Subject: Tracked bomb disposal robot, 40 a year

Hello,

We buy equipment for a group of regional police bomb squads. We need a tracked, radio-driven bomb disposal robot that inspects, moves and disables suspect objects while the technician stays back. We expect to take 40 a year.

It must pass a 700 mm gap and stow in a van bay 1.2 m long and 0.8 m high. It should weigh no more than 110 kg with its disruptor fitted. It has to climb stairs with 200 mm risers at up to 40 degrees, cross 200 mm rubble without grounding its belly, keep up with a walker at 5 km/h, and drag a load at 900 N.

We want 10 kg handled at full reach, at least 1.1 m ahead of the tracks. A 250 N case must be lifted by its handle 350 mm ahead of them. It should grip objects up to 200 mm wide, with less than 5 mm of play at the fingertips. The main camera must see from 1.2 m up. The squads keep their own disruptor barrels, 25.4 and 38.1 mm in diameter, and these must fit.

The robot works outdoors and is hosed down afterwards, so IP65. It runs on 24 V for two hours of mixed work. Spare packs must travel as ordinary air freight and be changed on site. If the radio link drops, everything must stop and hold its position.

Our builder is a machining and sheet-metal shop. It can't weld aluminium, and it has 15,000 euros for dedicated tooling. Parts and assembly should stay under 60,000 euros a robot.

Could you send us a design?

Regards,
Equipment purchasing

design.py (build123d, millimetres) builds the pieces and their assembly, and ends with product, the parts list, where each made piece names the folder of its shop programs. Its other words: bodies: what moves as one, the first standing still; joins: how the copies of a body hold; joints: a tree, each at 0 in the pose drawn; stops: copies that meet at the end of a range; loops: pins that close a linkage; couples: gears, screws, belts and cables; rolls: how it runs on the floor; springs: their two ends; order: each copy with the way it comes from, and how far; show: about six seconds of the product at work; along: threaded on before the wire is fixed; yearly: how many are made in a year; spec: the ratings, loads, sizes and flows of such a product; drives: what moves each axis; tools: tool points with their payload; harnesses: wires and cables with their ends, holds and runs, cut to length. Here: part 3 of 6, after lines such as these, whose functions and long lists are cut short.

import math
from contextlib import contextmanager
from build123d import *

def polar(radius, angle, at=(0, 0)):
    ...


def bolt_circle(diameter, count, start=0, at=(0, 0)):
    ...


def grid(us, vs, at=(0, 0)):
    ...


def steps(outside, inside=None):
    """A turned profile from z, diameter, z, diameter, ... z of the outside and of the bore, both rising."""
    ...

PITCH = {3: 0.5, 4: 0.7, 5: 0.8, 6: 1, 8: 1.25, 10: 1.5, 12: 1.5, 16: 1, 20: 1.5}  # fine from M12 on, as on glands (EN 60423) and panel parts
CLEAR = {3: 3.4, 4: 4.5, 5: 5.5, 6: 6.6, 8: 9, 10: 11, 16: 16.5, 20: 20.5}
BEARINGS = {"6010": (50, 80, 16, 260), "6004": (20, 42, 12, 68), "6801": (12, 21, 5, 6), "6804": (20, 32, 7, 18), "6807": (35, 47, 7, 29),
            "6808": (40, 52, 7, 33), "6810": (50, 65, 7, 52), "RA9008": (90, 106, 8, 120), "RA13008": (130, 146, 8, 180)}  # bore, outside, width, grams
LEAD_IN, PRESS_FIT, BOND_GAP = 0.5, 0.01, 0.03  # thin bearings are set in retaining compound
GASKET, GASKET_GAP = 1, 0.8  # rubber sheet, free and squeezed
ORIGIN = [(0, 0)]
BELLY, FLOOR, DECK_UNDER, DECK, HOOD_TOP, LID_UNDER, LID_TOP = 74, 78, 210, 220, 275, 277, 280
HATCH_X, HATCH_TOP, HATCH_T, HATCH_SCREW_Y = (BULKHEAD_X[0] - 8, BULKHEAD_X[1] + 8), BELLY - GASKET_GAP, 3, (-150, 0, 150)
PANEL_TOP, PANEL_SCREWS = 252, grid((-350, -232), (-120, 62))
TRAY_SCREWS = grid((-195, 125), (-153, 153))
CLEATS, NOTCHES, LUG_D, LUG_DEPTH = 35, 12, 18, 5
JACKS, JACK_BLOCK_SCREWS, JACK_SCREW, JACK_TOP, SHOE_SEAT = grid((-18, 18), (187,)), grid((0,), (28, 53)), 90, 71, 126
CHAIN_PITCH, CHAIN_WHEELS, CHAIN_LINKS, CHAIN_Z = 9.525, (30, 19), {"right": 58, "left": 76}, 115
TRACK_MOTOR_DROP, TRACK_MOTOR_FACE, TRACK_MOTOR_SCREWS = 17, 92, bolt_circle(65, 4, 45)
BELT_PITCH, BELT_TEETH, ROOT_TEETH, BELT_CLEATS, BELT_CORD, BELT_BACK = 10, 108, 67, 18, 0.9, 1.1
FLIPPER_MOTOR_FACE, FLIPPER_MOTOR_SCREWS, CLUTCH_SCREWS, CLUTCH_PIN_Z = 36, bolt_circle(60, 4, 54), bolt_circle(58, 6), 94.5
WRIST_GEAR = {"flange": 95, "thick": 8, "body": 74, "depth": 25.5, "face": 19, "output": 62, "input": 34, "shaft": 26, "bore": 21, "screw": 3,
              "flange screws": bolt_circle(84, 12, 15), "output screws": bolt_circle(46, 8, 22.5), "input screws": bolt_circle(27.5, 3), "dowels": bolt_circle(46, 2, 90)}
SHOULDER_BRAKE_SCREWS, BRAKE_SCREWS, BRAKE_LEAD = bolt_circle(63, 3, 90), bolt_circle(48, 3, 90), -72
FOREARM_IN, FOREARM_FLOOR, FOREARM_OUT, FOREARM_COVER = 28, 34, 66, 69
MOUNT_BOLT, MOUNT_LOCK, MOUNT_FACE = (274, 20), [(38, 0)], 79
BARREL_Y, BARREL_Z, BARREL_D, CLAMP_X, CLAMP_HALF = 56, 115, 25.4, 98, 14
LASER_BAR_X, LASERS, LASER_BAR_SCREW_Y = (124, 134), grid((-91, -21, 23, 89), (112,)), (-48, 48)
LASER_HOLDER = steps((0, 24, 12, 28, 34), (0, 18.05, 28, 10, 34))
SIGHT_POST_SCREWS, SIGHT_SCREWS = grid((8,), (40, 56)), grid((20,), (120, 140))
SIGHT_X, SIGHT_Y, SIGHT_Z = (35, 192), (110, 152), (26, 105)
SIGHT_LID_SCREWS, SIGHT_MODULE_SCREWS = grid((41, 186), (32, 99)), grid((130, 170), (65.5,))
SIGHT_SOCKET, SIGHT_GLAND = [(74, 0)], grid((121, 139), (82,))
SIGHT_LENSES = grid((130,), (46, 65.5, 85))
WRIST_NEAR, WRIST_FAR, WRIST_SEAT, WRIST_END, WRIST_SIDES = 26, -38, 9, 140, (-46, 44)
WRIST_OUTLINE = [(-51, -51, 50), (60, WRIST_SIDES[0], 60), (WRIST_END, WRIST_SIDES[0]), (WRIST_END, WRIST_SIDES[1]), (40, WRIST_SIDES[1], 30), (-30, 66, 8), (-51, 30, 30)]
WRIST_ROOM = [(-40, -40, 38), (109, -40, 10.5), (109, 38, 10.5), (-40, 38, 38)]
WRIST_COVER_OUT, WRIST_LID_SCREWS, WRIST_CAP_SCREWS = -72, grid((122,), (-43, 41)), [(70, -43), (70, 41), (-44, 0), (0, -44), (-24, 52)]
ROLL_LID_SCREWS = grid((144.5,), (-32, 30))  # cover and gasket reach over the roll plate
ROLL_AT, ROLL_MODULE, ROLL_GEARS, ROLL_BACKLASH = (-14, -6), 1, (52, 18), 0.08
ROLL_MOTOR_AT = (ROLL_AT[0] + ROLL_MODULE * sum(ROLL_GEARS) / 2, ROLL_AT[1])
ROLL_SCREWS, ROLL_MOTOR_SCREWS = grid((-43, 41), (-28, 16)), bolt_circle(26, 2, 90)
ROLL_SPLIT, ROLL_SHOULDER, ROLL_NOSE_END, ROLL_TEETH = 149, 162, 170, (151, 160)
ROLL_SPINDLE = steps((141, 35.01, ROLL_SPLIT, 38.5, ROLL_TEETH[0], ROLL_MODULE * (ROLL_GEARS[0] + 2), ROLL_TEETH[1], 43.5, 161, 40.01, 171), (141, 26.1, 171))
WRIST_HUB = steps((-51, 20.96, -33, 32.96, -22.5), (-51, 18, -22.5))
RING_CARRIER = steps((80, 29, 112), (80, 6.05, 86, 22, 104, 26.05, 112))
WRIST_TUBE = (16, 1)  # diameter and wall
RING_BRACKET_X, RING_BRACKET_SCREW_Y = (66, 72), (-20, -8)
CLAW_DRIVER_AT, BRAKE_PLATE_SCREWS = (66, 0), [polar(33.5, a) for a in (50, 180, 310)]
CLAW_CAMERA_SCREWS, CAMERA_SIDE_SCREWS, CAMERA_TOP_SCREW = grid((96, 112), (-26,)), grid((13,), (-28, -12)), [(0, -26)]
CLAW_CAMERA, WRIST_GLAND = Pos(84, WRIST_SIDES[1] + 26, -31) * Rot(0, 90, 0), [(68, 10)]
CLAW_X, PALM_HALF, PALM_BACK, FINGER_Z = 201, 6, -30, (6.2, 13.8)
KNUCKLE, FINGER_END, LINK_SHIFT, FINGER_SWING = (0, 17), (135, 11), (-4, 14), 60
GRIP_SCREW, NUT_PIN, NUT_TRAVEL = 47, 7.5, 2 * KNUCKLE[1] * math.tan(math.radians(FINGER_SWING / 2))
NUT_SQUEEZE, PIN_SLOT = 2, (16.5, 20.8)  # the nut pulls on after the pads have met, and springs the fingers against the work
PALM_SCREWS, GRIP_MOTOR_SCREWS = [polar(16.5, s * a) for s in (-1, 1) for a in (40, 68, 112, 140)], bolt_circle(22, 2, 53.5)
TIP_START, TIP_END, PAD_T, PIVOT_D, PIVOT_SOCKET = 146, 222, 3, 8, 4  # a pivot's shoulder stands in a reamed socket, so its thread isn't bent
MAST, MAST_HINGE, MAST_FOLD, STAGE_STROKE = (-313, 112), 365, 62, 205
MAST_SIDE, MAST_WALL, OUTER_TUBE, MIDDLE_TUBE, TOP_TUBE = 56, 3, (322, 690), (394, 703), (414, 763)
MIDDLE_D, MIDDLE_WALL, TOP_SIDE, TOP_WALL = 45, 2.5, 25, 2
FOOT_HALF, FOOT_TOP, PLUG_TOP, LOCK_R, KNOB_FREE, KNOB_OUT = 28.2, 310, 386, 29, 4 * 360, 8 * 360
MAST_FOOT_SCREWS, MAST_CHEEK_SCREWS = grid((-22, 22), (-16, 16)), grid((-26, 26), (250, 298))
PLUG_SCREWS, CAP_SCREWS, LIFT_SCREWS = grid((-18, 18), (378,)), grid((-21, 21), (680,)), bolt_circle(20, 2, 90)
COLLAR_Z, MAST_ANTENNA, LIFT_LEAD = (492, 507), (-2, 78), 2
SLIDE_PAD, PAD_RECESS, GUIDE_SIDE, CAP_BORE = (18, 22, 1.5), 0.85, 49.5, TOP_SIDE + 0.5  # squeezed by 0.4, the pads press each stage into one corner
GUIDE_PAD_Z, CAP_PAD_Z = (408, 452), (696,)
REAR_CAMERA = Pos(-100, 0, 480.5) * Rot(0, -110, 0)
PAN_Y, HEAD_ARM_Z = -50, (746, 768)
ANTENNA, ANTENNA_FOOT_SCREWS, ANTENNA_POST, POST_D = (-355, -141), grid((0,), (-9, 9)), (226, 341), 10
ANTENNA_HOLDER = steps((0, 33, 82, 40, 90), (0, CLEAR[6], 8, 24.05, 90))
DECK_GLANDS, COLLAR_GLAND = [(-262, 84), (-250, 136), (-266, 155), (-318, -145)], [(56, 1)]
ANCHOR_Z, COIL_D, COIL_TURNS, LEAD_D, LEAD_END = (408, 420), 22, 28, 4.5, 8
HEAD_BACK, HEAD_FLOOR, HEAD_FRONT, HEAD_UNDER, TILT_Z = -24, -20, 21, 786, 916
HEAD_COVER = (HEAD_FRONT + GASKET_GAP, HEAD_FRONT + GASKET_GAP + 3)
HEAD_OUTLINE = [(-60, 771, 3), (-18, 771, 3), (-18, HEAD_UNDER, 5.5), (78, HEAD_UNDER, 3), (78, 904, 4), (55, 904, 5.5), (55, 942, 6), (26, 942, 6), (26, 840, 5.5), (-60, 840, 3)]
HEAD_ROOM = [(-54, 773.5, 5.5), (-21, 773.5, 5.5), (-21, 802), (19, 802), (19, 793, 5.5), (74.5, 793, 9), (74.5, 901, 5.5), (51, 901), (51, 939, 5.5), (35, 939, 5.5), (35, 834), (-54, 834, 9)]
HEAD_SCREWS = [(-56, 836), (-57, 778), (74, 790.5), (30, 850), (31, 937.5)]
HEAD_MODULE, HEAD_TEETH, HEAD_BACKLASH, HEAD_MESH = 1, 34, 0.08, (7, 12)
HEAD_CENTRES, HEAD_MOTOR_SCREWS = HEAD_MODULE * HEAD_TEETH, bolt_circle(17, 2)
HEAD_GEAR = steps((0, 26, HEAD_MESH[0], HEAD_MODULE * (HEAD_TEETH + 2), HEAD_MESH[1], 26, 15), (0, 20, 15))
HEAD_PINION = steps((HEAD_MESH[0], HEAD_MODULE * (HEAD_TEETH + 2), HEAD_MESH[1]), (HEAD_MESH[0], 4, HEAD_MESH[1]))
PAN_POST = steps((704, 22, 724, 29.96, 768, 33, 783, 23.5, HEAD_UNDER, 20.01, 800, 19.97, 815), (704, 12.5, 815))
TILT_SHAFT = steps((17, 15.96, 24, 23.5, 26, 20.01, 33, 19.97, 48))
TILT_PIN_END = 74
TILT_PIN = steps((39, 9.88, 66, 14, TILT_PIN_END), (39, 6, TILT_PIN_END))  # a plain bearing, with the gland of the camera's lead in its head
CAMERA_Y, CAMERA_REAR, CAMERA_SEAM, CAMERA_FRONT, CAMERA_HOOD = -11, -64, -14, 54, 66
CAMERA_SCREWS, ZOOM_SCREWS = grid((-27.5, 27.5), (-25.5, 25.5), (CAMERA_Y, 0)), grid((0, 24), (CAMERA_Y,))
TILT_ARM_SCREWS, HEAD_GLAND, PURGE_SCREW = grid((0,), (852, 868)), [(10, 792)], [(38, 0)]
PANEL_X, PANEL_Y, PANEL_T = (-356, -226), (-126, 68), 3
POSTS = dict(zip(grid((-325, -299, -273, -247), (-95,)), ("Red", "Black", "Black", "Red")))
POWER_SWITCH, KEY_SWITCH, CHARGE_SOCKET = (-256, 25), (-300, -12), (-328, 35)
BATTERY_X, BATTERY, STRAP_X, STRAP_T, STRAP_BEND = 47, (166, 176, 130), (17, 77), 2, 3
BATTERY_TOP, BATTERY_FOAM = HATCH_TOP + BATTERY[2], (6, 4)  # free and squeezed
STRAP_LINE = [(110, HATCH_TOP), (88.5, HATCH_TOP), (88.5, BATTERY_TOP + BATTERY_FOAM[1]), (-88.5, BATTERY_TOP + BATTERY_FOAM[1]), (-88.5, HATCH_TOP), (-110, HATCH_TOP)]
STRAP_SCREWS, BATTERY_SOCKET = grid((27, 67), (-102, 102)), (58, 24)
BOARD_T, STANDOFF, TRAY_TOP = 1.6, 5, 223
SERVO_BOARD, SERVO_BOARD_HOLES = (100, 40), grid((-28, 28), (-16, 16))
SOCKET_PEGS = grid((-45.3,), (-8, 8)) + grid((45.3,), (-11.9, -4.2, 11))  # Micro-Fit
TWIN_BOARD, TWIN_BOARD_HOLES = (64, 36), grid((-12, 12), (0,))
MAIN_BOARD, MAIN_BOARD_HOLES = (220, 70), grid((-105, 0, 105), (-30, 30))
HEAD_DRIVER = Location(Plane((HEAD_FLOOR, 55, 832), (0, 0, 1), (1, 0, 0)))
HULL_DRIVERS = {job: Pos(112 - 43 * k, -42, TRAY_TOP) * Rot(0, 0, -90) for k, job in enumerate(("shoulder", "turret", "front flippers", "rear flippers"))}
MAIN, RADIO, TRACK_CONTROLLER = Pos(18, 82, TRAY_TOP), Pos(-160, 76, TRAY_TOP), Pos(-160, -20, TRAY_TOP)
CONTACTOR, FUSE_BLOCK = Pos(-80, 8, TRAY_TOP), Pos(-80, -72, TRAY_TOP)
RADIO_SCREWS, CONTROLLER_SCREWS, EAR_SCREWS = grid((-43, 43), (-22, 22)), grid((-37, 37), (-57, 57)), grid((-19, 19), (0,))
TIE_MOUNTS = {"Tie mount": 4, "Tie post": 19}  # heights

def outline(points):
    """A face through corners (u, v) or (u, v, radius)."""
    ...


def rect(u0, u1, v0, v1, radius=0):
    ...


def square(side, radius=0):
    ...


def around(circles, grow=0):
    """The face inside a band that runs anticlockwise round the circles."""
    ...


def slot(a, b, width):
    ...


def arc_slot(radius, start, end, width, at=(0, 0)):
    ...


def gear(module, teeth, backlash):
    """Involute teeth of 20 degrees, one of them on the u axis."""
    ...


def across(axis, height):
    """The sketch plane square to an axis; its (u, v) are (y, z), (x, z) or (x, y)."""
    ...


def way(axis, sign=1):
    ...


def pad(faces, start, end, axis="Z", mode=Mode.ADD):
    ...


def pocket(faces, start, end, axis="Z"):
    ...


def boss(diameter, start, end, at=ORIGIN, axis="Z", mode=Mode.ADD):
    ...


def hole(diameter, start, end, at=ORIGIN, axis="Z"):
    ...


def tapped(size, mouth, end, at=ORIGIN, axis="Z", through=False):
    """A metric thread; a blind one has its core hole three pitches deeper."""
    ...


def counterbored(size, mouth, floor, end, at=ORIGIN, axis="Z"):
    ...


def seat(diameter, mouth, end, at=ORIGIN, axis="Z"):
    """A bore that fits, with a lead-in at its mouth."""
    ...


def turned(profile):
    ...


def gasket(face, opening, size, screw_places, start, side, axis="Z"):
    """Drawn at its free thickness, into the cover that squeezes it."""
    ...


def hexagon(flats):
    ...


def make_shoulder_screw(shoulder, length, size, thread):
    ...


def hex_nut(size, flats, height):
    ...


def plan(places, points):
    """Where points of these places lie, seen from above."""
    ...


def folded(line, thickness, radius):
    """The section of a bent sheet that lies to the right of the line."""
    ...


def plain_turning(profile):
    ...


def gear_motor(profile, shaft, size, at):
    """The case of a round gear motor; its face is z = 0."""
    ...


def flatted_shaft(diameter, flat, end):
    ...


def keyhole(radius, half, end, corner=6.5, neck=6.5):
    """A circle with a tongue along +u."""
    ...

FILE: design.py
def make_barrel():
    """The outer form of the bought tool, drawn solid; z = 0 is the middle of its clamp."""
    with BuildPart() as piece:
        turned([(26, -474), (26, -452), (40, -452), (40, -392), (54, -392), (54, -358), (40, -338), (40, -262), (36, -262), (36, -122),
                (BARREL_D, -122), (BARREL_D, 326), (0, 326), (0, -474)])
        hole(9, -393, -345, bolt_circle(57, 10))
        hole(19, 326, 322)
    return piece.part


def make_laser_bar():
    notch = lambda y, r: [(y + r, 126, 3), (y + r, BARREL_Z - r, r - 4), (y - r, BARREL_Z - r, r - 4), (y - r, 126, 3)]
    with BuildPart() as piece:
        pad(outline([(-72, MOUNT_FACE), (72, MOUNT_FACE), (102, 100, 8), (102, 126, 10), *notch(BARREL_Y, 16), *notch(-BARREL_Y, 20.5), (-102, 126, 10), (-102, 100, 8)]), *LASER_BAR_X, "X")
        tapped(10, *LASER_BAR_X, LASERS + [(0, LASERS[0][1])], "X", through=True)
        tapped(4, MOUNT_FACE, MOUNT_FACE + 11.2, grid((sum(LASER_BAR_X) / 2,), LASER_BAR_SCREW_Y))
    return piece.part


def make_aiming_laser():
    return plain_turning(steps((-10, 10, 0, 23, 52, 18, 78)))


def make_mount_lamp():
    return plain_turning(steps((-10, 10, 0, 15, 56)))


def make_laser_holder():
    with BuildPart() as piece:
        turned(LASER_HOLDER)
        hole(7, 34, 18, bolt_circle(30, 6))
    return piece.part


def make_sight_post():
    with BuildPart() as piece:
        pad(outline([(1, 33, 3), (15, 33, 3), (15, 106, 6), (28, 112, 3), (28, 148, 4), (1, 148, 8)]), FOREARM_COVER - 6, FOREARM_COVER)
        hole(CLEAR[4], FOREARM_COVER - 6, FOREARM_COVER, SIGHT_POST_SCREWS)
        tapped(4, FOREARM_COVER - 6, FOREARM_COVER, SIGHT_SCREWS, through=True)
    return piece.part


def make_sight_housing():
    (x0, x1), (y0, y1), (z0, z1) = SIGHT_X, SIGHT_Y, SIGHT_Z
    lug = FOREARM_COVER - 6
    with BuildPart() as piece:
        pad(outline([(x0, z0, 3), (x1, z0, 3), (x1, z1, 3), (x0, z1, 3), (x0, lug, 6.5), (12, lug, 2), (12, lug - 10, 2), (x0, lug - 10, 6.5)]), y0, y1, "Y")
        pocket(rect(x0 + 6, x1 - 4, z0 + 4, z1 - 4, 16), y0, y1 - 3, "Y")
        tapped(3, y0, y0 + 8, SIGHT_LID_SCREWS, "Y")
        hole(CLEAR[4], lug, lug - 10, SIGHT_SCREWS)
        hole(13, x1, x1 - 12, SIGHT_LENSES, "X")
        tapped(12, x0, x0 + 9, SIGHT_GLAND, "X", through=True)
    return piece.part


def make_sight_window():
    with BuildPart() as piece:
        pad(rect(119, 141, 35, 96, 4), SIGHT_X[1], SIGHT_X[1] + 1.5, "X")
    return piece.part


def make_sight_lid():
    with BuildPart() as piece:
        pad(rect(*SIGHT_X, *SIGHT_Z, 3), SIGHT_Y[0] - 2, SIGHT_Y[0], "Y")
        hole(CLEAR[3], SIGHT_Y[0] - 2, SIGHT_Y[0], SIGHT_LID_SCREWS + SIGHT_MODULE_SCREWS, "Y")
    return piece.part


def make_sight_module():
    with BuildPart() as piece:
        pad(rect(120, 176, 36, 95, 2), SIGHT_Y[0], SIGHT_Y[0] + 32, "Y")
        boss(11, 176, 183, SIGHT_LENSES, "X")
        hole(3, SIGHT_Y[0], SIGHT_Y[0] + 8, SIGHT_MODULE_SCREWS, "Y")
    return piece.part


def cable_gland(seal):
    """Drawn tightened, with its seal closed to that diameter."""
    with BuildPart() as piece:
        turned(steps((-8, 12, 0, 14, 15), (-8, 6.5, 4, seal, 15)))
        pad(Face(hexagon(15).outer_wire(), [Wire.make_circle(5)]), 0, 5)
    return piece.part


def make_cable_gland():
    return cable_gland(4.2)


def make_thin_cable_gland():
    return cable_gland(3.1)


def make_small_cable_gland():
    with BuildPart() as piece:
        turned(steps((-5, 8, 0, 10.5, 12), (-5, 5, 3, 3.4, 12)))
        pad(Face(hexagon(11).outer_wire(), [Wire.make_circle(4)]), 0, 4)
    return piece.part


# ======================================== Wrist ========================================
def make_wrist_housing():
    with BuildPart() as piece:
        pad(outline(WRIST_OUTLINE), WRIST_FAR, WRIST_NEAR)
        # Seats for the reducer and the stator, and room for the roll and grip motors
        hole(WRIST_GEAR["flange"] + 0.4, WRIST_NEAR, WRIST_SEAT)
        seat(WRIST_GEAR["body"], WRIST_SEAT, -17)
        seat(60, -17, -32.5)
        hole(57, -32.5, WRIST_FAR)
        pocket(rect(51, WRIST_END + 20, WRIST_SIDES[0] + 6, WRIST_SIDES[1] - 6, 10.5), WRIST_FAR, WRIST_NEAR - 4)
        pocket(rect(20, 60, -6.5, 6.5), WRIST_FAR, -32.5)
        tapped(12, WRIST_SIDES[1], WRIST_SIDES[1] - 7, WRIST_GLAND, "Y", through=True)
        tapped(3, WRIST_SEAT, WRIST_SEAT - 8, WRIST_GEAR["flange screws"])
        tapped(3, WRIST_FAR, WRIST_FAR + 8, WRIST_LID_SCREWS + WRIST_CAP_SCREWS + BRAKE_PLATE_SCREWS)
        tapped(3, WRIST_END, WRIST_END - 10, ROLL_SCREWS, "X")
        tapped(3, WRIST_SIDES[1], WRIST_SIDES[1] - 6, CLAW_CAMERA_SCREWS, "Y", through=True)
        hole(CLEAR[3], WRIST_NEAR, WRIST_NEAR - 4, grid((sum(RING_BRACKET_X) / 2,), RING_BRACKET_SCREW_Y))
    return piece.part


def wrist_lid():
    return outline([(ROLL_SPLIT if x == WRIST_END else x, *rest) for x, *rest in WRIST_OUTLINE])


def make_wrist_gasket():
    return gasket(wrist_lid(), outline(WRIST_ROOM), 3, WRIST_LID_SCREWS + ROLL_LID_SCREWS + WRIST_CAP_SCREWS, WRIST_FAR, -1)


def make_wrist_cover():
    with BuildPart() as piece:
        pad(wrist_lid(), WRIST_FAR - GASKET_GAP, WRIST_COVER_OUT)
        pocket(rect(112, ROLL_SPLIT, -60, 60), WRIST_FAR - 4, WRIST_COVER_OUT)
        pocket(outline(WRIST_ROOM), WRIST_FAR, WRIST_COVER_OUT + 2.5)
        hole(CLEAR[3], WRIST_FAR, WRIST_COVER_OUT, WRIST_LID_SCREWS + ROLL_LID_SCREWS + WRIST_CAP_SCREWS)
    return piece.part


def make_wrist_hub():
    with BuildPart() as piece:
        turned(WRIST_HUB)
        hole(CLEAR[3], -33, -22.5, WRIST_GEAR["input screws"])
        pocket(rect(-12, -9.98, -6, 6), -51, -41)
    return piece.part


def make_brake_plate():
    with BuildPart() as piece:
        pad(around(keyhole(37.5, 17, 94)), WRIST_FAR, WRIST_FAR - 4)
        hole(28, WRIST_FAR, WRIST_FAR - 4)
        hole(CLEAR[3], WRIST_FAR, WRIST_FAR - 4, BRAKE_PLATE_SCREWS)
        tapped(3, WRIST_FAR, WRIST_FAR - 4, [(u, -v) for u, v in BRAKE_SCREWS] + plan([Pos(*CLAW_DRIVER_AT)], TWIN_BOARD_HOLES), through=True)
    return piece.part


def make_wrist_tube():
    with BuildPart() as piece:
        boss(WRIST_TUBE[0], -57, FOREARM_FLOOR)
        hole(WRIST_TUBE[0] - 2 * WRIST_TUBE[1], -57, FOREARM_FLOOR)
    return piece.part


def roll_section():
    return rect(*WRIST_SIDES, WRIST_FAR, WRIST_NEAR, 2)


def make_roll_plate():
    with BuildPart() as piece:
        pad(roll_section(), WRIST_END, ROLL_SPLIT, "X")
        seat(47 + BOND_GAP, ROLL_SPLIT, ROLL_SPLIT - 7, [ROLL_AT], "X")  # bearing 6807
        hole(43.5, WRIST_END, ROLL_SPLIT, [ROLL_AT], "X")
        hole(16, WRIST_END, ROLL_SPLIT, [ROLL_MOTOR_AT], "X")
        hole(CLEAR[3], WRIST_END, ROLL_SPLIT, ROLL_SCREWS + plan([Pos(*ROLL_MOTOR_AT)], ROLL_MOTOR_SCREWS), "X")
        tapped(3, WRIST_FAR, WRIST_FAR + 8, ROLL_LID_SCREWS)
    return piece.part


def make_roll_nose():
    with BuildPart() as piece:
        pad(roll_section(), ROLL_SPLIT, ROLL_SHOULDER + 1, "X")
        pad(around([(*ROLL_AT, 31), (*ROLL_MOTOR_AT, 10)]), ROLL_SHOULDER, ROLL_NOSE_END, "X")
        pocket(around([(*ROLL_AT, 28), (*ROLL_MOTOR_AT, 17)]), ROLL_SPLIT, 161, "X")
        seat(52 + BOND_GAP, 161, 168, [ROLL_AT], "X")  # bearing 6808
        hole(12, 161, 166, [ROLL_MOTOR_AT], "X")  # a bush takes the pinion's side load off the motor
        hole(48.5, 168, ROLL_NOSE_END, [ROLL_AT], "X")
        hole(CLEAR[3], ROLL_SPLIT, ROLL_SHOULDER + 1, ROLL_SCREWS, "X")
    return piece.part


def make_roll_spindle():
    with BuildPart() as piece:
        turned(ROLL_SPINDLE)
        pocket(Face(Wire.make_circle(30), [gear(ROLL_MODULE, ROLL_GEARS[0], ROLL_BACKLASH).outer_wire()]), *ROLL_TEETH)
        tapped(3, 171, 163, PALM_SCREWS)
    return piece.part


def make_roll_pinion():
    with BuildPart() as piece:
        pad(gear(ROLL_MODULE, ROLL_GEARS[1], ROLL_BACKLASH), 11, 20)
        boss(9.98, 20, 25.5)
        hole(6, 11, 25.5)
        pad(rect(2.5, 3.5, -2, 2), 11, 25.5)
    return piece.part


def make_pinion_bush():
    return plain_turning(steps((0, 12.04, 5), (0, 10.03, 5)))


def make_roll_motor_shaft():
    return flatted_shaft(6 - BOND_GAP, 11, 20)


def make_roll_motor():
    return gear_motor(steps((-80, 24, -70, 30, -38, 32, 0, 15.97, 3)), 6, 3, ROLL_MOTOR_SCREWS)


def make_grip_motor():
    return gear_motor(steps((-67, 26, 0)), 6, 3, GRIP_MOTOR_SCREWS)


def make_grip_screw():
    return plain_turning(steps((-7.9, 6, GRIP_SCREW)))


def make_slip_ring_carrier():
    with BuildPart() as piece:
        turned(RING_CARRIER)
        hole(12, -15, 15, [(0, 95)], "X")
    return piece.part


def make_slip_ring():
    return plain_turning(steps((-16, 12.4, 0), (-16, 0, -6, 6.1, 0)))


def make_slip_ring_rotor():
    return plain_turning(steps((-5.9, 6, 7)))


def make_slip_ring_bracket():
    y, z = ROLL_AT
    with BuildPart() as piece:
        pad(outline([(y - 12, z - 12, 10), (y + 12, z - 12, 10), (y + 12, WRIST_NEAR - 4), (y - 12, WRIST_NEAR - 4)]), *RING_BRACKET_X, "X")
        hole(12.5, *RING_BRACKET_X, [ROLL_AT], "X")
        tapped(3, WRIST_NEAR - 4, WRIST_NEAR - 12, grid((sum(RING_BRACKET_X) / 2,), RING_BRACKET_SCREW_Y))
    return piece.part


def camera_screws(place):
    return [tuple((place * Pos(u, 0, v)).position)[::2] for u, v in CAMERA_SIDE_SCREWS]


def make_camera_bracket():
    y = WRIST_SIDES[1]
    with BuildPart() as piece:
        pad(outline([(50, -54, 5), (100, -54, 5), (119, -36, 5), (119, -19, 5), (50, -19, 5)]), y, y + 6, "Y")
        hole(CLEAR[3], y, y + 6, CLAW_CAMERA_SCREWS, "Y")
        counterbored(3, y, y + 3.5, y + 6, camera_screws(CLAW_CAMERA), "Y")
    return piece.part


# ======================================== Claw ========================================
def shifted(p):
    return (p[0] + LINK_SHIFT[0], p[1] + LINK_SHIFT[1])


def pivot_holes(near, far):
    """Pivots that come from +Z and from -Z."""
    for s, at in ((1, near), (-1, far)):
        tapped(6, -PALM_HALF, PALM_HALF, at, through=True)
        hole(PIVOT_D, s * PALM_HALF, s * (PALM_HALF - PIVOT_SOCKET), at)


def make_palm():
    with BuildPart() as piece:
        pad(outline([(-21, -20), (-16, -20, 4.2), (-13, -39, 6), (6, -39, 6), (24, -12, 8), (24, 12, 8), (6, 39, 6), (-13, 39, 6), (-16, 20, 4.2), (-21, 20)]), -PALM_HALF, PALM_HALF)
        pad(square(40), PALM_BACK, -21, "X")
        pocket(rect(-18.5, 18.5, -8, 8, 2.7), -PALM_HALF, PALM_HALF)
        hole(7, PALM_BACK, -18, axis="X")
        hole(CLEAR[3], PALM_BACK, -21, PALM_SCREWS + GRIP_MOTOR_SCREWS, "X")
        pivot_holes(*([(KNUCKLE[0], s * KNUCKLE[1]), (shifted(KNUCKLE)[0], -s * shifted(KNUCKLE)[1])] for s in (1, -1)))
    return piece.part

def make_grip_nut():
    half = 18.5 - NUT_TRAVEL / 2
    with BuildPart() as piece:
        pad(rect(NUT_SQUEEZE - half, half, -7.9, 7.9, 3), -5.9, 5.9)
        boss(NUT_PIN, -FINGER_Z[1], FINGER_Z[1])
        tapped(6, NUT_SQUEEZE - half, half, axis="X", through=True)
    return piece.part


def bow(lever):
    """A bowed, slotted link from the knuckle to the tip; with a lever, the nut's pin swings it."""
    pin = lambda radius: polar(radius, -90 - FINGER_SWING / 2, KNUCKLE)
    root = [(*pin(PIN_SLOT[1]), NUT_PIN / 2 + 3.3)] if lever else []
    with BuildPart() as piece:
        pad(around([*root, (*KNUCKLE, 7.5), (43, 19, -34), (*FINGER_END, 7.5), (50, 68, 8), (50, 19, 56)]), *FINGER_Z)
        hole(PIVOT_D, *FINGER_Z, [KNUCKLE, FINGER_END])
        pocket([arc_slot(46, a, a + 18, 5.5, (47, 19)) for a in (102, 136)], *FINGER_Z)
        hole(6.5, *FINGER_Z, [(51, 66)])
        if lever:
            pocket(slot(*map(pin, PIN_SLOT), NUT_PIN + 0.1), *FINGER_Z)
    return piece.part


def make_finger():
    return bow(lever=True)


def make_finger_link():
    return bow(lever=False)


def make_finger_tip():
    with BuildPart() as piece:
        pad(outline([(125, PAD_T, 3), (TIP_END, PAD_T), (TIP_END, 15, 3), (178, 21, 60), (TIP_START + 4, 33, 6), (123, 33, 7)]), -FINGER_Z[1], FINGER_Z[1])
        for s in (-1, 1):
            pocket(rect(110, TIP_START, -10, 50), s * PALM_HALF, s * FINGER_Z[1])
        pivot_holes([FINGER_END], [shifted(FINGER_END)])
    return piece.part


def make_finger_pad():
    with BuildPart() as piece:
        pad(rect(TIP_START + 12, TIP_END, -13, 13, 2), 0, PAD_T, "Y")
    return piece.part


def make_finger_pivot():
    return make_shoulder_screw(PIVOT_D, 8 + PIVOT_SOCKET, 6, 8)


# ======================================== Mast ========================================
def make_mast_foot():
    with BuildPart() as piece:
        pad(rect(-34, 34, DECK, FOOT_TOP, 2), -FOOT_HALF, FOOT_HALF, "Y")
        pocket(rect(-19, 19, 240, FOOT_TOP + 20, 10.5), -FOOT_HALF, FOOT_HALF, "Y")
        tapped(12, 240, DECK, through=True)
        tapped(6, DECK, DECK + 12, MAST_FOOT_SCREWS)
        for s in (-1, 1):
            tapped(5, s * FOOT_HALF, s * (FOOT_HALF - 10), MAST_CHEEK_SCREWS, "Y")
    return piece.part


def make_mast_cheek():
    with BuildPart() as piece:
        pad(outline([(-35, DECK + 1), (35, DECK + 1), (35, 376, 6), (20, 392, 6), (-20, 392, 6), (-35, 376, 6)]), -4, 4, "Y")
        hole(8, -4, 4, [(0, MAST_HINGE)], "Y")
        pocket(arc_slot(LOCK_R, 270 - MAST_FOLD, 270, 8.2, (0, MAST_HINGE)), -4, 4, "Y")
        pocket([Pos(*polar(LOCK_R, 270 - a, (0, MAST_HINGE))) * Rot(0, 0, 270 - a) * slot((-0.3, 0), (0.3, 0), 14.3) for a in (0, MAST_FOLD)], 4, 0, "Y")  # the knob's collar locks in these
        hole(CLEAR[5], -4, 4, MAST_CHEEK_SCREWS, "Y")
    return piece.part


def make_mast_pivot():
    return make_shoulder_screw(8, 12, 6, 8)


def star_knob(grip, size, length):
    with BuildPart() as piece:
        turned(steps((-length, size, 0, 14, 10, grip, 20)))
        hole(12, 10, 20, bolt_circle(grip + 3, 5))
    return piece.part


def make_fold_knob():
    return star_knob(45, 8, 16)


def make_clamp_knob():
    return star_knob(32, 6, 12)


def make_outer_tube():
    half = MAST_SIDE / 2
    with BuildPart() as piece:
        pad(square(MAST_SIDE, 4), *OUTER_TUBE)
        pocket(square(MAST_SIDE - 2 * MAST_WALL, 1), *OUTER_TUBE)
        hole(8.2, -half, half, grid((0,), (MAST_HINGE, MAST_HINGE - LOCK_R)), "Y")
        hole(CLEAR[4], -half, half, PLUG_SCREWS + CAP_SCREWS, "X")
    return piece.part


def make_mast_plug():
    with BuildPart() as piece:
        pad(square(49.8, 2), OUTER_TUBE[0], PLUG_TOP)
        seat(30.2, PLUG_TOP, 328)
        hole(8.5, OUTER_TUBE[0], 328)
        hole(CLEAR[3], OUTER_TUBE[0], 328, LIFT_SCREWS)
        tapped(6, -25, 25, [(0, MAST_HINGE)], "Y", through=True)
        for size, mouth in ((6, -25), (8, 25)):  # stop pin and knob
            tapped(size, mouth, 0, [(0, MAST_HINGE - LOCK_R)], "Y", through=True)
        for s in (-1, 1):
            tapped(4, s * 24.9, s * 15, PLUG_SCREWS, "X")
    return piece.part


def make_lift_actuator():
    with BuildPart() as piece:
        turned(steps((328, 30, 384), (328, 0, 376, 10.1, 384)))
        hole(3, 328, 335, LIFT_SCREWS)
    return piece.part


def make_lift_screw():
    """The first screw, with a keyway along it that turns the second."""
    return plain_turning(steps((376.1, 10, 660)))


def make_lift_carrier():
    """The first nut, which carries the thrust bearing of the second screw."""
    return plain_turning(steps((PLUG_TOP, 24.2, MIDDLE_TUBE[0], 13.5, 404), (PLUG_TOP, 10.1, 404)))


def make_lift_sleeve():
    """The second screw, hollow."""
    return plain_turning(steps((MIDDLE_TUBE[0] + 0.05, 17, 670), (MIDDLE_TUBE[0] + 0.05, 13.6, 404.1, 10.1, 670)))


def make_lift_nut():
    return plain_turning(steps((MIDDLE_TUBE[0] + 2, 24, TOP_TUBE[0] - 2), (MIDDLE_TUBE[0] + 2, 17.1, TOP_TUBE[0] - 2)))


def pad_places(floor, heights, inward=False):
    """Recesses in the faces at +X and +Y; a pad's Z points at what slides on it."""
    return [Rot(0, 0, a) * Location(Plane((floor, 0, z), (0, 1, 0), (-1 if inward else 1, 0, 0))) for a in (0, 90) for z in heights]


GUIDE_PADS, CAP_PADS = pad_places(GUIDE_SIDE / 2 - PAD_RECESS, GUIDE_PAD_Z), pad_places(CAP_BORE / 2 + PAD_RECESS, CAP_PAD_Z, inward=True)


def slide_pad_face(play=0):
    wide, long = SLIDE_PAD[0] / 2 + play, SLIDE_PAD[1] / 2 + play
    return rect(-wide, wide, -long, long, 2)


def make_slide_pad():
    with BuildPart() as piece:
        pad(slide_pad_face(), 0, SLIDE_PAD[2])
    return piece.part


def pad_recesses(places):
    for place in places:
        extrude(place * slide_pad_face(0.2), PAD_RECESS, mode=Mode.SUBTRACT)


def make_middle_guide():
    with BuildPart() as piece:
        pad(square(GUIDE_SIDE, 4), PLUG_TOP, OUTER_TUBE[1] - 19 - STAGE_STROKE)
        pad_recesses(GUIDE_PADS)
        hole(MIDDLE_D + 0.2, MIDDLE_TUBE[0], OUTER_TUBE[1])
        hole(24.4, PLUG_TOP, MIDDLE_TUBE[0])
    return piece.part


def make_outer_cap():
    top = OUTER_TUBE[1]
    with BuildPart() as piece:
        pad(square(49.8, 2), top - 19, top)
        pad(square(MAST_SIDE + 2, 5), top, top + 10)
        seat(MIDDLE_D + 0.2, top - 19, top + 10)
        for s in (-1, 1):
            tapped(4, s * 24.9, s * 14.8, CAP_SCREWS, "X")
    return piece.part


def make_middle_tube():
    with BuildPart() as piece:
        boss(MIDDLE_D, *MIDDLE_TUBE)
        hole(MIDDLE_D - 2 * MIDDLE_WALL, *MIDDLE_TUBE)
    return piece.part


def make_middle_cap():
    top = MIDDLE_TUBE[1]
    with BuildPart() as piece:
        turned(steps((top - 20, 39.8, top, MIDDLE_D, top + 6)))
        pocket(square(CAP_BORE, 3), top - 20, top + 6)
        pad_recesses(CAP_PADS)
    return piece.part


def make_top_guide():
    with BuildPart() as piece:
        turned(steps((MIDDLE_TUBE[0], 39.7, MIDDLE_TUBE[1] - 20 - STAGE_STROKE)))
        hole(24.2, MIDDLE_TUBE[0], TOP_TUBE[0] - 2)
        hole(19, MIDDLE_TUBE[0], TOP_TUBE[0])
        pocket(square(TOP_SIDE + 0.2, 3), *TOP_TUBE)
    return piece.part


def make_top_tube():
    with BuildPart() as piece:
        pad(square(TOP_SIDE, 3), *TOP_TUBE)
        pocket(square(TOP_SIDE - 2 * TOP_WALL, 1), *TOP_TUBE)
    return piece.part


def make_mast_collar():
    with BuildPart() as piece:
        pad(outline([(-102, -28, 2), (-48, -28, 7), (-36, -35, 5), (37, -35, 8), (37, -12, 7), (68, -10, 8), (68, 12, 8), (37, 14, 7), (37, 36, 10),
                     (16, 96, 14), (-20, 96, 14), (-37, 36, 10), (-37, -20, 7), (-102, -20, 2)]), *COLLAR_Z)
        pocket(square(MAST_SIDE + 0.2, 3.5), *COLLAR_Z)
        tapped(6, *COLLAR_Z, [MAST_ANTENNA], through=True)
        tapped(12, *COLLAR_Z, COLLAR_GLAND, through=True)
        tapped(6, -37, -28, [(0, sum(COLLAR_Z) / 2)], "X", through=True)
        hole(CLEAR[3], -28, -20, camera_screws(REAR_CAMERA), "Y")
    return piece.part


def make_lead_anchor():
    with BuildPart() as piece:
        pad(outline([(-36, -33, 5), (-13, -33, 7), (-11, PAN_Y - 11, 10), (11, PAN_Y - 11, 10), (13, -33, 7), (33, -33, 7), (33, 33, 7), (-36, 33, 5)]), *ANCHOR_Z)
        pocket(square(MAST_SIDE + 0.2, 3.5), *ANCHOR_Z)
        seat(12.5, *ANCHOR_Z[::-1], [(0, PAN_Y)])
        tapped(5, -36, -28, [(0, sum(ANCHOR_Z) / 2)], "X", through=True)
    return piece.part


def make_coiled_lead():
    low, high = ANCHOR_Z[1] + LEAD_END + LEAD_D / 2, PAN_POST[0][1] - LEAD_END - LEAD_D / 2
    points = [(*polar((COIL_D - LEAD_D) / 2, 90 * k), low + (high - low) * k / (4 * COIL_TURNS)) for k in range(4 * COIL_TURNS + 1)]
    path = Wire([Edge.make_three_point_arc(*points[k:k + 3]) for k in range(0, 4 * COIL_TURNS, 2)])
    with BuildPart() as piece:
        sweep(Plane(path @ 0, z_dir=path % 0) * Face(Wire.make_circle(LEAD_D / 2)), path)
    return piece.part


def make_coiled_lead_end():
    return plain_turning(steps((-12, 12.4, 0, COIL_D, LEAD_END)))


def make_antenna_foot():
    with BuildPart() as piece:
        pad(rect(-13, 13, -14, 14, 4), DECK, 254)
        hole(POST_D + 0.1, 254, ANTENNA_POST[0])
        tapped(4, DECK, DECK + 8, ANTENNA_FOOT_SCREWS)
        tapped(6, -13, -3, [(0, 242)], "X", through=True)
    return piece.part


def make_antenna_post():
    with BuildPart() as piece:
        boss(POST_D, *ANTENNA_POST)
        tapped(6, ANTENNA_POST[1], ANTENNA_POST[1] - 14)
    return piece.part


def make_antenna_holder():
    with BuildPart() as piece:
        turned(ANTENNA_HOLDER)
        pocket(rect(-30, 30, 8, 66), 20, 5, "X")
    return piece.part


def make_antenna():
    return plain_turning(steps((-40, 14, -20, 24, 0, 30, 184)))


def make_head_arm():
    z0, z1 = HEAD_ARM_Z
    with BuildPart() as piece:
        pad(outline([(-21, PAN_Y - 21, 20), (21, PAN_Y - 21, 20), (21, 22, 8), (-21, 22, 8)]), z0, z1)
        pocket(square(TOP_SIDE + 0.2, 3), z0, TOP_TUBE[1])
        seat(30, z1, z0, [(0, PAN_Y)])
        tapped(6, 22, 12, [(0, z0 + 8)], "Y", through=True)
        tapped(5, 21, 14, [(PAN_Y, z0 + 11)], "X", through=True)
    return piece.part


# ======================================== Camera head ========================================
PAN_MOTOR = Pos(0, -HEAD_CENTRES, 800)
TILT_MOTOR = Pos(0, 48, TILT_Z - HEAD_CENTRES) * Rot(90, 0, 0)


def head_plate_screws(place):
    return [tuple((place * Pos(0, v, 3)).position)[1:] for v in (-7, 7)]


def make_pan_post():
    return plain_turning(PAN_POST)


def make_head_housing():
    with BuildPart() as piece:
        pad(outline(HEAD_OUTLINE), HEAD_BACK, HEAD_FRONT, "X")
        pad(outline([(-60, 836), (-47, 836), (-47, 840), (-53, 840, 5.5), (-53, 873, 2), (-60, 873, 2)]), -11, 11, "X")  # ear for the tilt arm
        pocket(outline(HEAD_ROOM), HEAD_FRONT, HEAD_FLOOR, "X")
        hole(34, 771, HEAD_UNDER)
        seat(32 + BOND_GAP, HEAD_UNDER, 800)  # two bearings 6804
        hole(29, 800, 802)
        seat(32 + BOND_GAP, 26, 33, [(0, TILT_Z)], "Y")  # bearing 6804
        hole(29, 33, 35, [(0, TILT_Z)], "Y")
        tapped(3, HEAD_FRONT, HEAD_FRONT - 7, HEAD_SCREWS, "X")
        hole(CLEAR[3], HEAD_BACK, HEAD_FLOOR, head_plate_screws(PAN_MOTOR) + head_plate_screws(TILT_MOTOR), "X")
        tapped(3, HEAD_BACK, HEAD_FLOOR, [tuple((HEAD_DRIVER * Pos(*p)).position)[1:] for p in TWIN_BOARD_HOLES], "X", through=True)
        tapped(4, -60, -53, TILT_ARM_SCREWS, "Y", through=True)
        tapped(12, -60, -53, HEAD_GLAND, "Y", through=True)
    return piece.part


def make_head_gasket():
    return gasket(outline(HEAD_OUTLINE), outline(HEAD_ROOM), 3, HEAD_SCREWS, HEAD_FRONT, 1, "X")


def make_head_cover():
    with BuildPart() as piece:
        pad(outline(HEAD_OUTLINE), *HEAD_COVER, "X")
        hole(CLEAR[3], *HEAD_COVER, HEAD_SCREWS, "X")
    return piece.part


def make_head_motor_plate():
    with BuildPart() as piece:
        pad(rect(HEAD_FLOOR, 15, -12, 12), 0, 6)
        hole(7, 0, 6)
        counterbored(3, 6, 2.5, 0, HEAD_MOTOR_SCREWS)
        tapped(3, HEAD_FLOOR, HEAD_FLOOR + 8, grid((-7, 7), (3,)), "X")
    return piece.part


def make_head_motor():
    return gear_motor(steps((-24, 24, 0, 6.9, 2)), 4, 3, HEAD_MOTOR_SCREWS)


def make_head_motor_shaft():
    return plain_turning(steps((-7.9, 4.02, 12)))


def head_teeth():
    pocket(Face(Wire.make_circle(20), [gear(HEAD_MODULE, HEAD_TEETH, HEAD_BACKLASH).outer_wire()]), *HEAD_MESH)


def make_head_gear():
    with BuildPart() as piece:
        turned(HEAD_GEAR)
        head_teeth()
        tapped(3, 13, 9, [(0, 4)], "X", through=True)
    return piece.part


def make_head_pinion():
    with BuildPart() as piece:
        turned(HEAD_PINION)
        head_teeth()
    return piece.part


def make_slip_ring_driver():  # turns the slip ring's rotor with the head
    with BuildPart() as piece:
        pad(outline([(HEAD_FLOOR, 817), (7, 817), (7, 821), (HEAD_FLOOR + 3, 821, 2), (HEAD_FLOOR + 3, 828), (HEAD_FLOOR, 828)]), -7, 7, "Y")
        hole(6.1, 817, 821)
    return piece.part


def make_tilt_arm():
    with BuildPart() as piece:
        pad(around([(-7, 849, 4), (7, 849, 4), (0, TILT_Z, 11)]), -65, -60, "Y")
        hole(10, -65, -60, [(0, TILT_Z)], "Y")
        hole(CLEAR[4], -65, -60, TILT_ARM_SCREWS, "Y")
    return piece.part


def make_tilt_shaft():
    return plain_turning(TILT_SHAFT)


def make_tilt_pin():
    with BuildPart() as piece:
        turned(TILT_PIN)
        tapped(8, TILT_PIN_END, TILT_PIN_END - 7)
    return piece.part


def camera_shell(end, floor):
    pad(rect(CAMERA_Y - 35, CAMERA_Y + 35, -33, 33, 11), CAMERA_SEAM, end, "X")
    pocket(rect(CAMERA_Y - 28, CAMERA_Y + 28, -26, 26, 10.5), CAMERA_SEAM, floor, "X")


def make_camera_front():
    lens = [(CAMERA_Y, 0)]
    with BuildPart() as piece:
        camera_shell(CAMERA_FRONT, CAMERA_FRONT - 8)
        boss(54, CAMERA_FRONT, CAMERA_HOOD, lens, "X")
        seat(46.4, CAMERA_HOOD, CAMERA_FRONT + 4, lens, "X")
        hole(36, CAMERA_FRONT - 8, CAMERA_FRONT + 4, lens, "X")
        hole(16, 24, 16, axis="Y")
        hole(10, -46, -38, axis="Y")
        tapped(4, -46, -39, PURGE_SCREW, "Y", through=True)  # the shell is filled with dry air here
        hole(CLEAR[3], -33, -26, ZOOM_SCREWS)
        tapped(3, CAMERA_SEAM, CAMERA_SEAM + 8, CAMERA_SCREWS, "X")
    return piece.part


def make_camera_rear():
    with BuildPart() as piece:
        camera_shell(CAMERA_REAR, CAMERA_REAR + 4)
        counterbored(3, CAMERA_REAR, CAMERA_SEAM - 24, CAMERA_SEAM, CAMERA_SCREWS, "X")
    return piece.part


def make_zoom_block():
    with BuildPart() as piece:
        pad(rect(CAMERA_Y - 17, CAMERA_Y + 17, -26, 20, 2), -40, 40, "X")
        boss(32, 40, 45, [(CAMERA_Y, 0)], "X")
        hole(3, -26, -19, ZOOM_SCREWS)
    return piece.part


def make_camera_window():
    with BuildPart() as piece:
        boss(44, CAMERA_FRONT + 4, CAMERA_FRONT + 6, [(CAMERA_Y, 0)], "X")
    return piece.part


# ======================================== Electrics ========================================
def make_panel_box():
    (x0, x1), (y0, y1) = PANEL_X, PANEL_Y
    with BuildPart() as piece:
        pad(rect(x0, x1, y0, y1, 4), DECK, PANEL_TOP)
        pocket(rect(x0 + 4, x1 - 4, y0 + 4, y1 - 4, 22), DECK, PANEL_TOP - PANEL_T)
        hole(CLEAR[4], DECK, PANEL_TOP, PANEL_SCREWS)
        hole(CLEAR[8], DECK, PANEL_TOP, list(POSTS))
        hole(CLEAR[16], DECK, PANEL_TOP, [POWER_SWITCH, KEY_SWITCH, CHARGE_SOCKET])
    return piece.part


def make_red_post():
    return plain_turning(steps((-14, 4, -9, 8, 0, 19, 9, 10, 12, 16, 27)))


def make_black_post():
    return make_red_post()


def make_power_switch():
    return plain_turning(steps((-20, 16, 0, 26, 3), (-20, 0, -8, 6.1, 3)))


def make_power_knob():
    with BuildPart() as piece:
        turned(steps((-7.9, 6, 3.1, 28, 24)))
        hole(5, 8, 24, bolt_circle(31, 12))
    return piece.part


def make_key_switch():
    with BuildPart() as piece:
        turned(steps((-20, 16, 0, 22, 5)))
        pad(outline([(-4, 5), (4, 5), (4, 10), (11, 14, 3), (11, 30, 5), (-11, 30, 5), (-11, 14, 3), (-4, 10)]), -1, 1, "Y")
        hole(7, -1, 1, [(0, 23)], "Y")
    return piece.part


def make_charge_socket():
    with BuildPart() as piece:
        turned(steps((-16, 16, 0)))
        pad(square(32, 4), 0, 15)
        boss(27, 15, 23)
    return piece.part


def make_panel_nut():
    return hex_nut(16, 19, 3)


def make_strap_nut():
    return hex_nut(4, 7, 5)


def make_battery():
    wide, long, high = BATTERY
    with BuildPart() as piece:
        pad(rect(-long / 2, long / 2, 0, high, 4), -wide / 2, wide / 2, "X")
        pad(Pos(*BATTERY_SOCKET) * rect(-13, 13, -7, 7, 2), -long / 2, -long / 2 - 2, "Y")  # XT90 socket
    return piece.part


def make_battery_pad():
    with BuildPart() as piece:
        pad(rect(*STRAP_X, -80, 80, 3), BATTERY_TOP, BATTERY_TOP + BATTERY_FOAM[0])
    return piece.part


def make_battery_strap():
    with BuildPart() as piece:
        pad(folded(STRAP_LINE, STRAP_T, STRAP_BEND), *STRAP_X, "X")
        hole(CLEAR[4], HATCH_TOP, HATCH_TOP + STRAP_T, STRAP_SCREWS)
    return piece.part


def make_board_tray():
    half = [(-209, -160, 4), (-184, -160, 4), (-184, -120, 8), (114, -120, 8), (114, -160, 4), (138, -160, 4)]
    with BuildPart() as piece:
        pad(outline(half + [(x, -y, r) for x, y, r in half[::-1]]), DECK, TRAY_TOP)
        hole(CLEAR[4], DECK, TRAY_TOP, TRAY_SCREWS)
        tapped(3, DECK, TRAY_TOP, plan(HULL_DRIVERS.values(), SERVO_BOARD_HOLES) + plan([MAIN], MAIN_BOARD_HOLES) + plan([RADIO], RADIO_SCREWS)
               + plan([TRACK_CONTROLLER], CONTROLLER_SCREWS) + plan([CONTACTOR, FUSE_BLOCK], EAR_SCREWS), through=True)
    return piece.part


def flanged_case(flange, case, height, holes):
    pad(rect(-flange[0], flange[0], -flange[1], flange[1], 2), 0, 3)
    pad(rect(-case[0], case[0], -case[1], case[1], 2), 3, height)
    hole(CLEAR[3], 0, 3, holes)


def make_track_controller():
    with BuildPart() as piece:
        flanged_case((41.5, 61.5), (41.5, 52), 28, CONTROLLER_SCREWS)
        pocket([rect(x - 9.7, x + 9.7, 11.8, 20.2) for x in (-29, 11)] + [rect(x - 6.7, x + 6.7, 12.3, 19.7) for x in (-9, 31)], -52, -44, "Y")  # MR60 and Micro-Fit sockets
        pocket(rect(27.9, 36.1, 13.5, 18.5), 52, 47, "Y")  # JST PH socket
    return piece.part


def make_radio():
    with BuildPart() as piece:
        flanged_case((47, 27), (38, 27), 20, RADIO_SCREWS)
        boss(6.35, 27, 29, grid((-10, 20), (11,)), "Y")  # SMA sockets
        pocket(rect(-7.1, 7.1, 8.5, 13.5), 38, 33, "X")  # JST PH socket
    return piece.part


def make_contactor():
    with BuildPart() as piece:
        flanged_case((24, 17), (14, 17), 26, EAR_SCREWS)
    return piece.part


def make_fuse_block():
    with BuildPart() as piece:
        flanged_case((24, 20), (14, 20), 26, EAR_SCREWS)
    return piece.part


def bare_board(size, holes, pegs=()):
    with BuildPart() as piece:
        pad(rect(-size[0] / 2, size[0] / 2, -size[1] / 2, size[1] / 2), 0, BOARD_T)
        hole(3.2, 0, BOARD_T, holes)
        if pegs:
            hole(3, 0, BOARD_T, pegs)
    return piece.part


def make_main_board():
    return bare_board(MAIN_BOARD, MAIN_BOARD_HOLES)


def make_servo_driver():
    return bare_board(SERVO_BOARD, SERVO_BOARD_HOLES, SOCKET_PEGS)


def make_twin_driver():
    return bare_board(TWIN_BOARD, TWIN_BOARD_HOLES)


def make_standoff():
    with BuildPart() as piece:
        pad(hexagon(5.5), 0, STANDOFF)
        boss(3, -4, 0)
        hole(3, STANDOFF, 0.5)
    return piece.part


def tie_mount(height):
    with BuildPart() as piece:
        pad(square(9.5, 1), 0, height)
        for axis in "XY":
            pocket(rect(-1.7, 1.7, height - 2.8, height - 1.2), -5, 5, axis)
    return piece.part


def make_tie_mount():
    return tie_mount(TIE_MOUNTS["Tie mount"])


def make_tie_post():
    return tie_mount(TIE_MOUNTS["Tie post"])


# ======================================== Assembly ========================================
PIECES, PLACES, BODIES, JOINS, ORDER = {}, {}, {"hull": []}, [], [[]]
JOINTS, COUPLES, LOOPS, DRIVES, STOPS = [], [], [], [], []
ALLOY, STRONG_ALLOY, SHEET_ALLOY = "aluminium 6061-T6", "aluminium 7075-T6", "aluminium 5052-H32"
STEEL, STAINLESS, ACETAL = "alloy steel 42CrMo4", "stainless steel 303", "acetal (POM)"
BLACK, GREY, RED, GOLD = "#26262b anodised", "#3c3e43 paint", "#c4262e anodised", "#d6ac48 anodised"


def made(material, finish, *names, folder=None):
    for name in names:
        PIECES[name] = {"folder": folder or name.lower().replace(" ", "_"), "material": material, "finish": finish}


def bought(name, sold_as, material, finish, grams, *tappings):
    PIECES[name] = {"bought": sold_as, "material": material, "finish": finish, "grams": grams}
    if tappings:
        PIECES[name]["threads"] = sum(tappings, [])


def threads(size, mouth, end, at=ORIGIN, axis="Z", male=False):
    point = lambda p, height: tuple(across(axis, height).from_local_coords(p))
    return [{"male": male, "d": size, "pitch": PITCH[size], "from": point(p, mouth), "to": point(p, end)} for p in at]


def point(place, *local):
    return [round(v, 4) for v in (place * Pos(*local or (0, 0, 0))).position]


def heading(place, local):
    """A direction of a place, named like "-Z" or as a vector, in the product's frame."""
    local = way(local[1], int(local[0] + "1")) if isinstance(local, str) else Vector(local)
    return [round(v, 6) + 0.0 for v in (place * Pos(local)).position - place.position]


def facing(place, side, height, at=ORIGIN):
    """Places on a face square to an axis, their Z along side."""
    spin = {"+Z": Rot(0, 0, 0), "-Z": Rot(180, 0, 0), "+X": Rot(0, 90, 0), "-X": Rot(0, -90, 0), "+Y": Rot(-90, 0, 0), "-Y": Rot(90, 0, 0)}[side]
    return [place * Pos(across(side[1], height).from_local_coords(p)) * spin for p in at]


def stand(name, body, place):
    """Adds one copy to a body, and gives its name."""
    PLACES.setdefault(name, []).append(place)
    BODIES.setdefault(body, []).append(f"{name}-{len(PLACES[name])}")
    return BODIES[body][-1]


def put(copies, place, side, travel):
    """One step of the order: the copies come from that side of the place, by a list of moves, or are wound on."""
    if not ORDER[-1] or all("group" in step for step in ORDER[-1]):
        way_in = {}
    elif side == "wound":
        way_in = {"in_place": side}  # a track is worked on slack with its shoe let down, a belt hung on slack, and a chain closed with a link
    elif isinstance(side, list):
        way_in = {"path": [heading(place, move) for move in side]}
    else:
        way_in = {"from": heading(place, side), "travel": travel}
    ORDER[-1].append({"put": copies, **way_in})


def fit(name, body, place, side="+Z", travel=60, **joins):
    copy = stand(name, body, place)
    put([copy], place, side, travel)
    JOINS.extend([copy, other, kind] for kind, other in joins.items())
    return copy


def fit_unit(parts, place, side="+Z", travel=60):
    """The parts of a bought unit, each on its body, go in together."""
    copies = [stand(name, body, place * Rot(0, 0, sum(turn))) for name, body, *turn in parts]
    put(copies, place, side, travel)
    return copies


def screws(kind, size, length, body, place, side, height, at=ORIGIN, through=None, path=None):
    """Cap screws are class 12.9, the others A2-70. All are set in thread locker, which seals those that pass through an outer wall."""
    name = f"{kind} screw M{size}x{length}"
    grade = {"material": STEEL, "finish": "zinc steel"} if kind == "Cap" else {"material": "stainless steel 304", "finish": "stainless steel"}
    PIECES[name] = {"bought": f"{dict(Cap='ISO4762', Button='ISO7380', Set='ISO4026', Hex='ISO4017')[kind]} M{size}x{length}", **grade}
    copies = [stand(name, body, spot) for spot in facing(place, side, height, at)]
    put(copies, place, path or side, length + 2)
    if through:
        sealed(through, *copies)
    return copies


def sealed(wall, *copies):
    JOINS.extend([copy, wall, "glue"] for copy in copies)  # held by screws, and only bedded in a sealant that can be parted


def bearing(number, outer, inner, place, side, travel=40, housing=None, shaft=None):
    """Gives its outer and inner ring. A heavy bearing is pressed into its housing, a thin one bonded."""
    bore, outside, width, grams = BEARINGS[number]
    kind = "sealed crossed roller" if number.startswith("RA") else "sealed ball"
    for ring, share in (("outer", 0.65), ("inner", 0.35)):
        bought(f"Bearing {number} {ring}", f"{kind} bearing {number}, {bore} x {outside} x {width}", "bearing steel", "bright steel", round(grams * share, 1))
    rings = fit_unit([(f"Bearing {number} outer", outer), (f"Bearing {number} inner", inner)], place, side, travel)
    JOINS.extend([ring, other, join] for ring, other, join in zip(rings, (housing, shaft), ("press" if number.startswith("60") else "glue", "press")) if other)
    return rings


def key(width, height, length, body, place):
    name = f"Key {width}x{height}x{length}"
    bought(name, f"parallel key DIN 6885 A {width} x {height} x {length}", "steel C45", "bright steel", round(width * height * length * 0.007, 1))
    return fit(name, body, place, "+X", 12)


def dowel(diameter, length, body, place, side, into):
    PIECES[f"Dowel {diameter}x{length}"] = {"bought": f"ISO2338 {diameter}x{length}", "material": "stainless steel 304", "finish": "stainless steel"}
    return fit(f"Dowel {diameter}x{length}", body, place, side, length + 4, press=into)


@contextmanager
def bench(name, place, side, travel=60):
    """What is fitted inside is built aside, and then goes in as one."""
    ORDER.append([])
    yield
    built = ORDER.pop()
    ORDER[-1].append({"group": name, "steps": built})
    put(["@" + name], place, side, travel)


def joint(name, on, moves, place, axis="+Z", kind="hinge", **more):
    JOINTS.append({"name": name, "type": kind, "on": on, "moves": moves, "at": point(place), "axis": heading(place, axis), **more})


def drive(name, by, rated, peak, speed, brake=True):
    DRIVES.append({"joint": name, "by": list(by), "rated": rated, "peak": peak, "speed": speed, "brake": brake})


def copies(name, shape):
    return [place * shape for place in PLACES[name]]


WORLD = Location()


BOARDS = {}
made("FR4", "green", "Main board", "Servo driver", "Twin driver")
bought("Standoff", "hexagon standoff M3 x 5, male and female", "brass", "nickel", 1, threads(3, 0, -4, male=True), threads(3, STANDOFF, 0.5))


def board(job, name, body, floor, holes):
    """A board on standoffs."""
    put([stand("Standoff", body, spot) for spot in facing(floor, "+Z", 0, holes)], floor, "+Z", 8)
    BOARDS[job] = fit(name, body, floor * Pos(0, 0, STANDOFF))
    screws("Button", 3, 5, body, floor, "+Z", STANDOFF + BOARD_T, holes)


# Hull, hubs and drives
made(ALLOY, GREY, "Hull side", "Left hull side", "Deck", "Hood side", "Hood end")
made(SHEET_ALLOY, GREY, "Hull pan", "Hood lid", "Battery hatch", "Belly cover")
made(ALLOY, "aluminium", "Bulkhead", "Track motor bracket", "Flipper bracket", "Pinion bracket", "Hub collar", "Cable saddle", "Drive strut", "Code disc")
made(ALLOY, BLACK, "Axle housing", "Wheel spacer", "Root wheel", "Flange ring", "Tip wheel", "Guide skirt", "Jack block",
     "Nose ledge", "Tail block", "Handle cheek", "Handle block", "Handle bar", "Sprocket plate", "Guide spine")
made(STRONG_ALLOY, BLACK, "Hub", "Guide bracket", "Flipper shaft", "Flipper plate", "Mirrored flipper plate", "Flipper washer")
made(STRONG_ALLOY, "aluminium", "Stay")
made(STEEL, "blackened steel", "Flipper gear", "Flipper pinion")
made(STAINLESS, "stainless steel", "Tip axle")
made(ACETAL, "#4a4946 plastic", "Track guide", "Track shoe")
made("rubber NR", "#50524f rubber", "Main track", "Flipper belt")
made("rubber EPDM", "black rubber", "Hatch gasket", "Belly gasket")
made("foam", "black foam", "Lid gasket")  # closed-cell EPDM
TRACK_MOTOR = "brushless planetary gear motor 80 mm, 24 V 500 W 25 A, 16 to 1, 23 N m at 200 rpm, 235 rpm free, 36 N m for a minute, 55 at the peak, spring brake and Hall sensors"
FLIPPER_GEAR_MOTOR = "brushless planetary gear motor 72 mm, 24 V 4.5 A, 336 to 1, 6.3 rpm, 97 N m, shaft 19, spring brake and Hall sensors"
bought("Track motor", TRACK_MOTOR, "steel", "black paint", 3500, threads(6, 0, -14.4, TRACK_MOTOR_SCREWS))
bought("Track motor shaft", TRACK_MOTOR, "steel", "bright steel", 105)
bought("Flipper motor", FLIPPER_GEAR_MOTOR, "steel", "black paint", 2450, threads(5, 0, -12, FLIPPER_MOTOR_SCREWS))
bought("Flipper motor shaft", FLIPPER_GEAR_MOTOR, "steel", "bright steel", 68)
bought("Hub sprocket", "sprocket 06B-1, 30 teeth, bore 50, keyway 8", "steel C45", "blackened steel", 340)
bought("Motor sprocket", "sprocket 06B-1, 19 teeth, bore 19, keyway 6", "steel C45", "blackened steel", 190, threads(5, 20, 12.3, [(0, 123)], "X"))
for side, links in CHAIN_LINKS.items():
    bought(f"{side.title()} chain", f"roller chain 06B-1, simplex, {links} pitches", "steel", "grey steel", round(3.9 * links))
bought("Hub seal", "radial shaft seal 56 x 80 x 8, NBR", "rubber NBR", "black rubber", 30)
bought("Shaft seal", "radial shaft seal 30 x 37 x 4, NBR", "rubber NBR", "black rubber", 3)
bought("Thrust washer", "polymer thrust washer 30 x 44 x 1.5", ACETAL, "dark grey plastic", 1.7)
bought("Track carcass", f"endless drive belt 64 x 4, aramid cords, 25 kN, with {CLEATS} bolted-on horned lugs of self-lubricating nylon", "rubber, aramid and nylon", "#7c7f7b rubber", 1400)
bought("Toothed belt", f"timing belt of {BELT_PITCH} pitch, slit to 39 wide, endless, {BELT_TEETH} teeth, aramid cords", "rubber and aramid", "#b5a672 rubber", 165)
bought("Tip circlip", "shaft circlip DIN 471 20 x 1.2, groove 19 x 1.3", "spring steel", "zinc steel", 1.3)
bought("Hub circlip", "external circlip DIN 471, 50 x 2", "spring steel", "blackened steel", 10)
PIECES["Hub circlip"]["flexible"] = True
bought("Shaft bush", "plain bush 30 x 34 x 25, PTFE-filled acetal", ACETAL, "dark grey plastic", 7)
bought("Bracket bush", "flanged bush 30 x 34 x 12, PTFE-filled acetal", ACETAL, "dark grey plastic", 5)
bought("Outboard bush", "flanged sintered bronze bush 30 x 34 x 12", "bronze", "bronze", 23)
CLUTCH = "flange torque limiter, slips at 280 N m, bore 30"
bought("Slip clutch", CLUTCH, "steel", "blackened steel", 510)
bought("Slip clutch hub", CLUTCH, "steel", "blackened steel", 210)
bought("Clutch pin", "grooved pin 10 x 40, steel, ISO 8740", "steel", "bright steel", 24.5)
bought("Angle ring", "magnetic code ring 70 x 84, absolute", "stainless steel 430", "black plastic", 16)
bought("Wrist angle ring", "magnetic code ring 74 x 88, absolute", "stainless steel 430", "black plastic", 17)
bought("Angle reader", "absolute magnetic angle reader M8, 5 V", "stainless steel 304", "stainless steel", 9, threads(8, 0, -12, male=True))
bought("Jack screw", "long socket set screw DIN 913, M10 x 90", "stainless steel 304", "stainless steel", 45, threads(10, 0, -JACK_SCREW, male=True))
PIECES["Lock nut"] = {"bought": "ISO4035 M10", "material": "stainless steel 304", "finish": "stainless steel"}
bought("Tow eye", "eye bolt DIN 580 M8, stainless", "stainless steel 304", "stainless steel", 55, threads(8, 0, -13, male=True))
bought("Drive lamp", "sealed infrared LED lamp 12 V 2 W, M8 stud", "aluminium", BLACK, 45, threads(8, 0, -11, male=True))
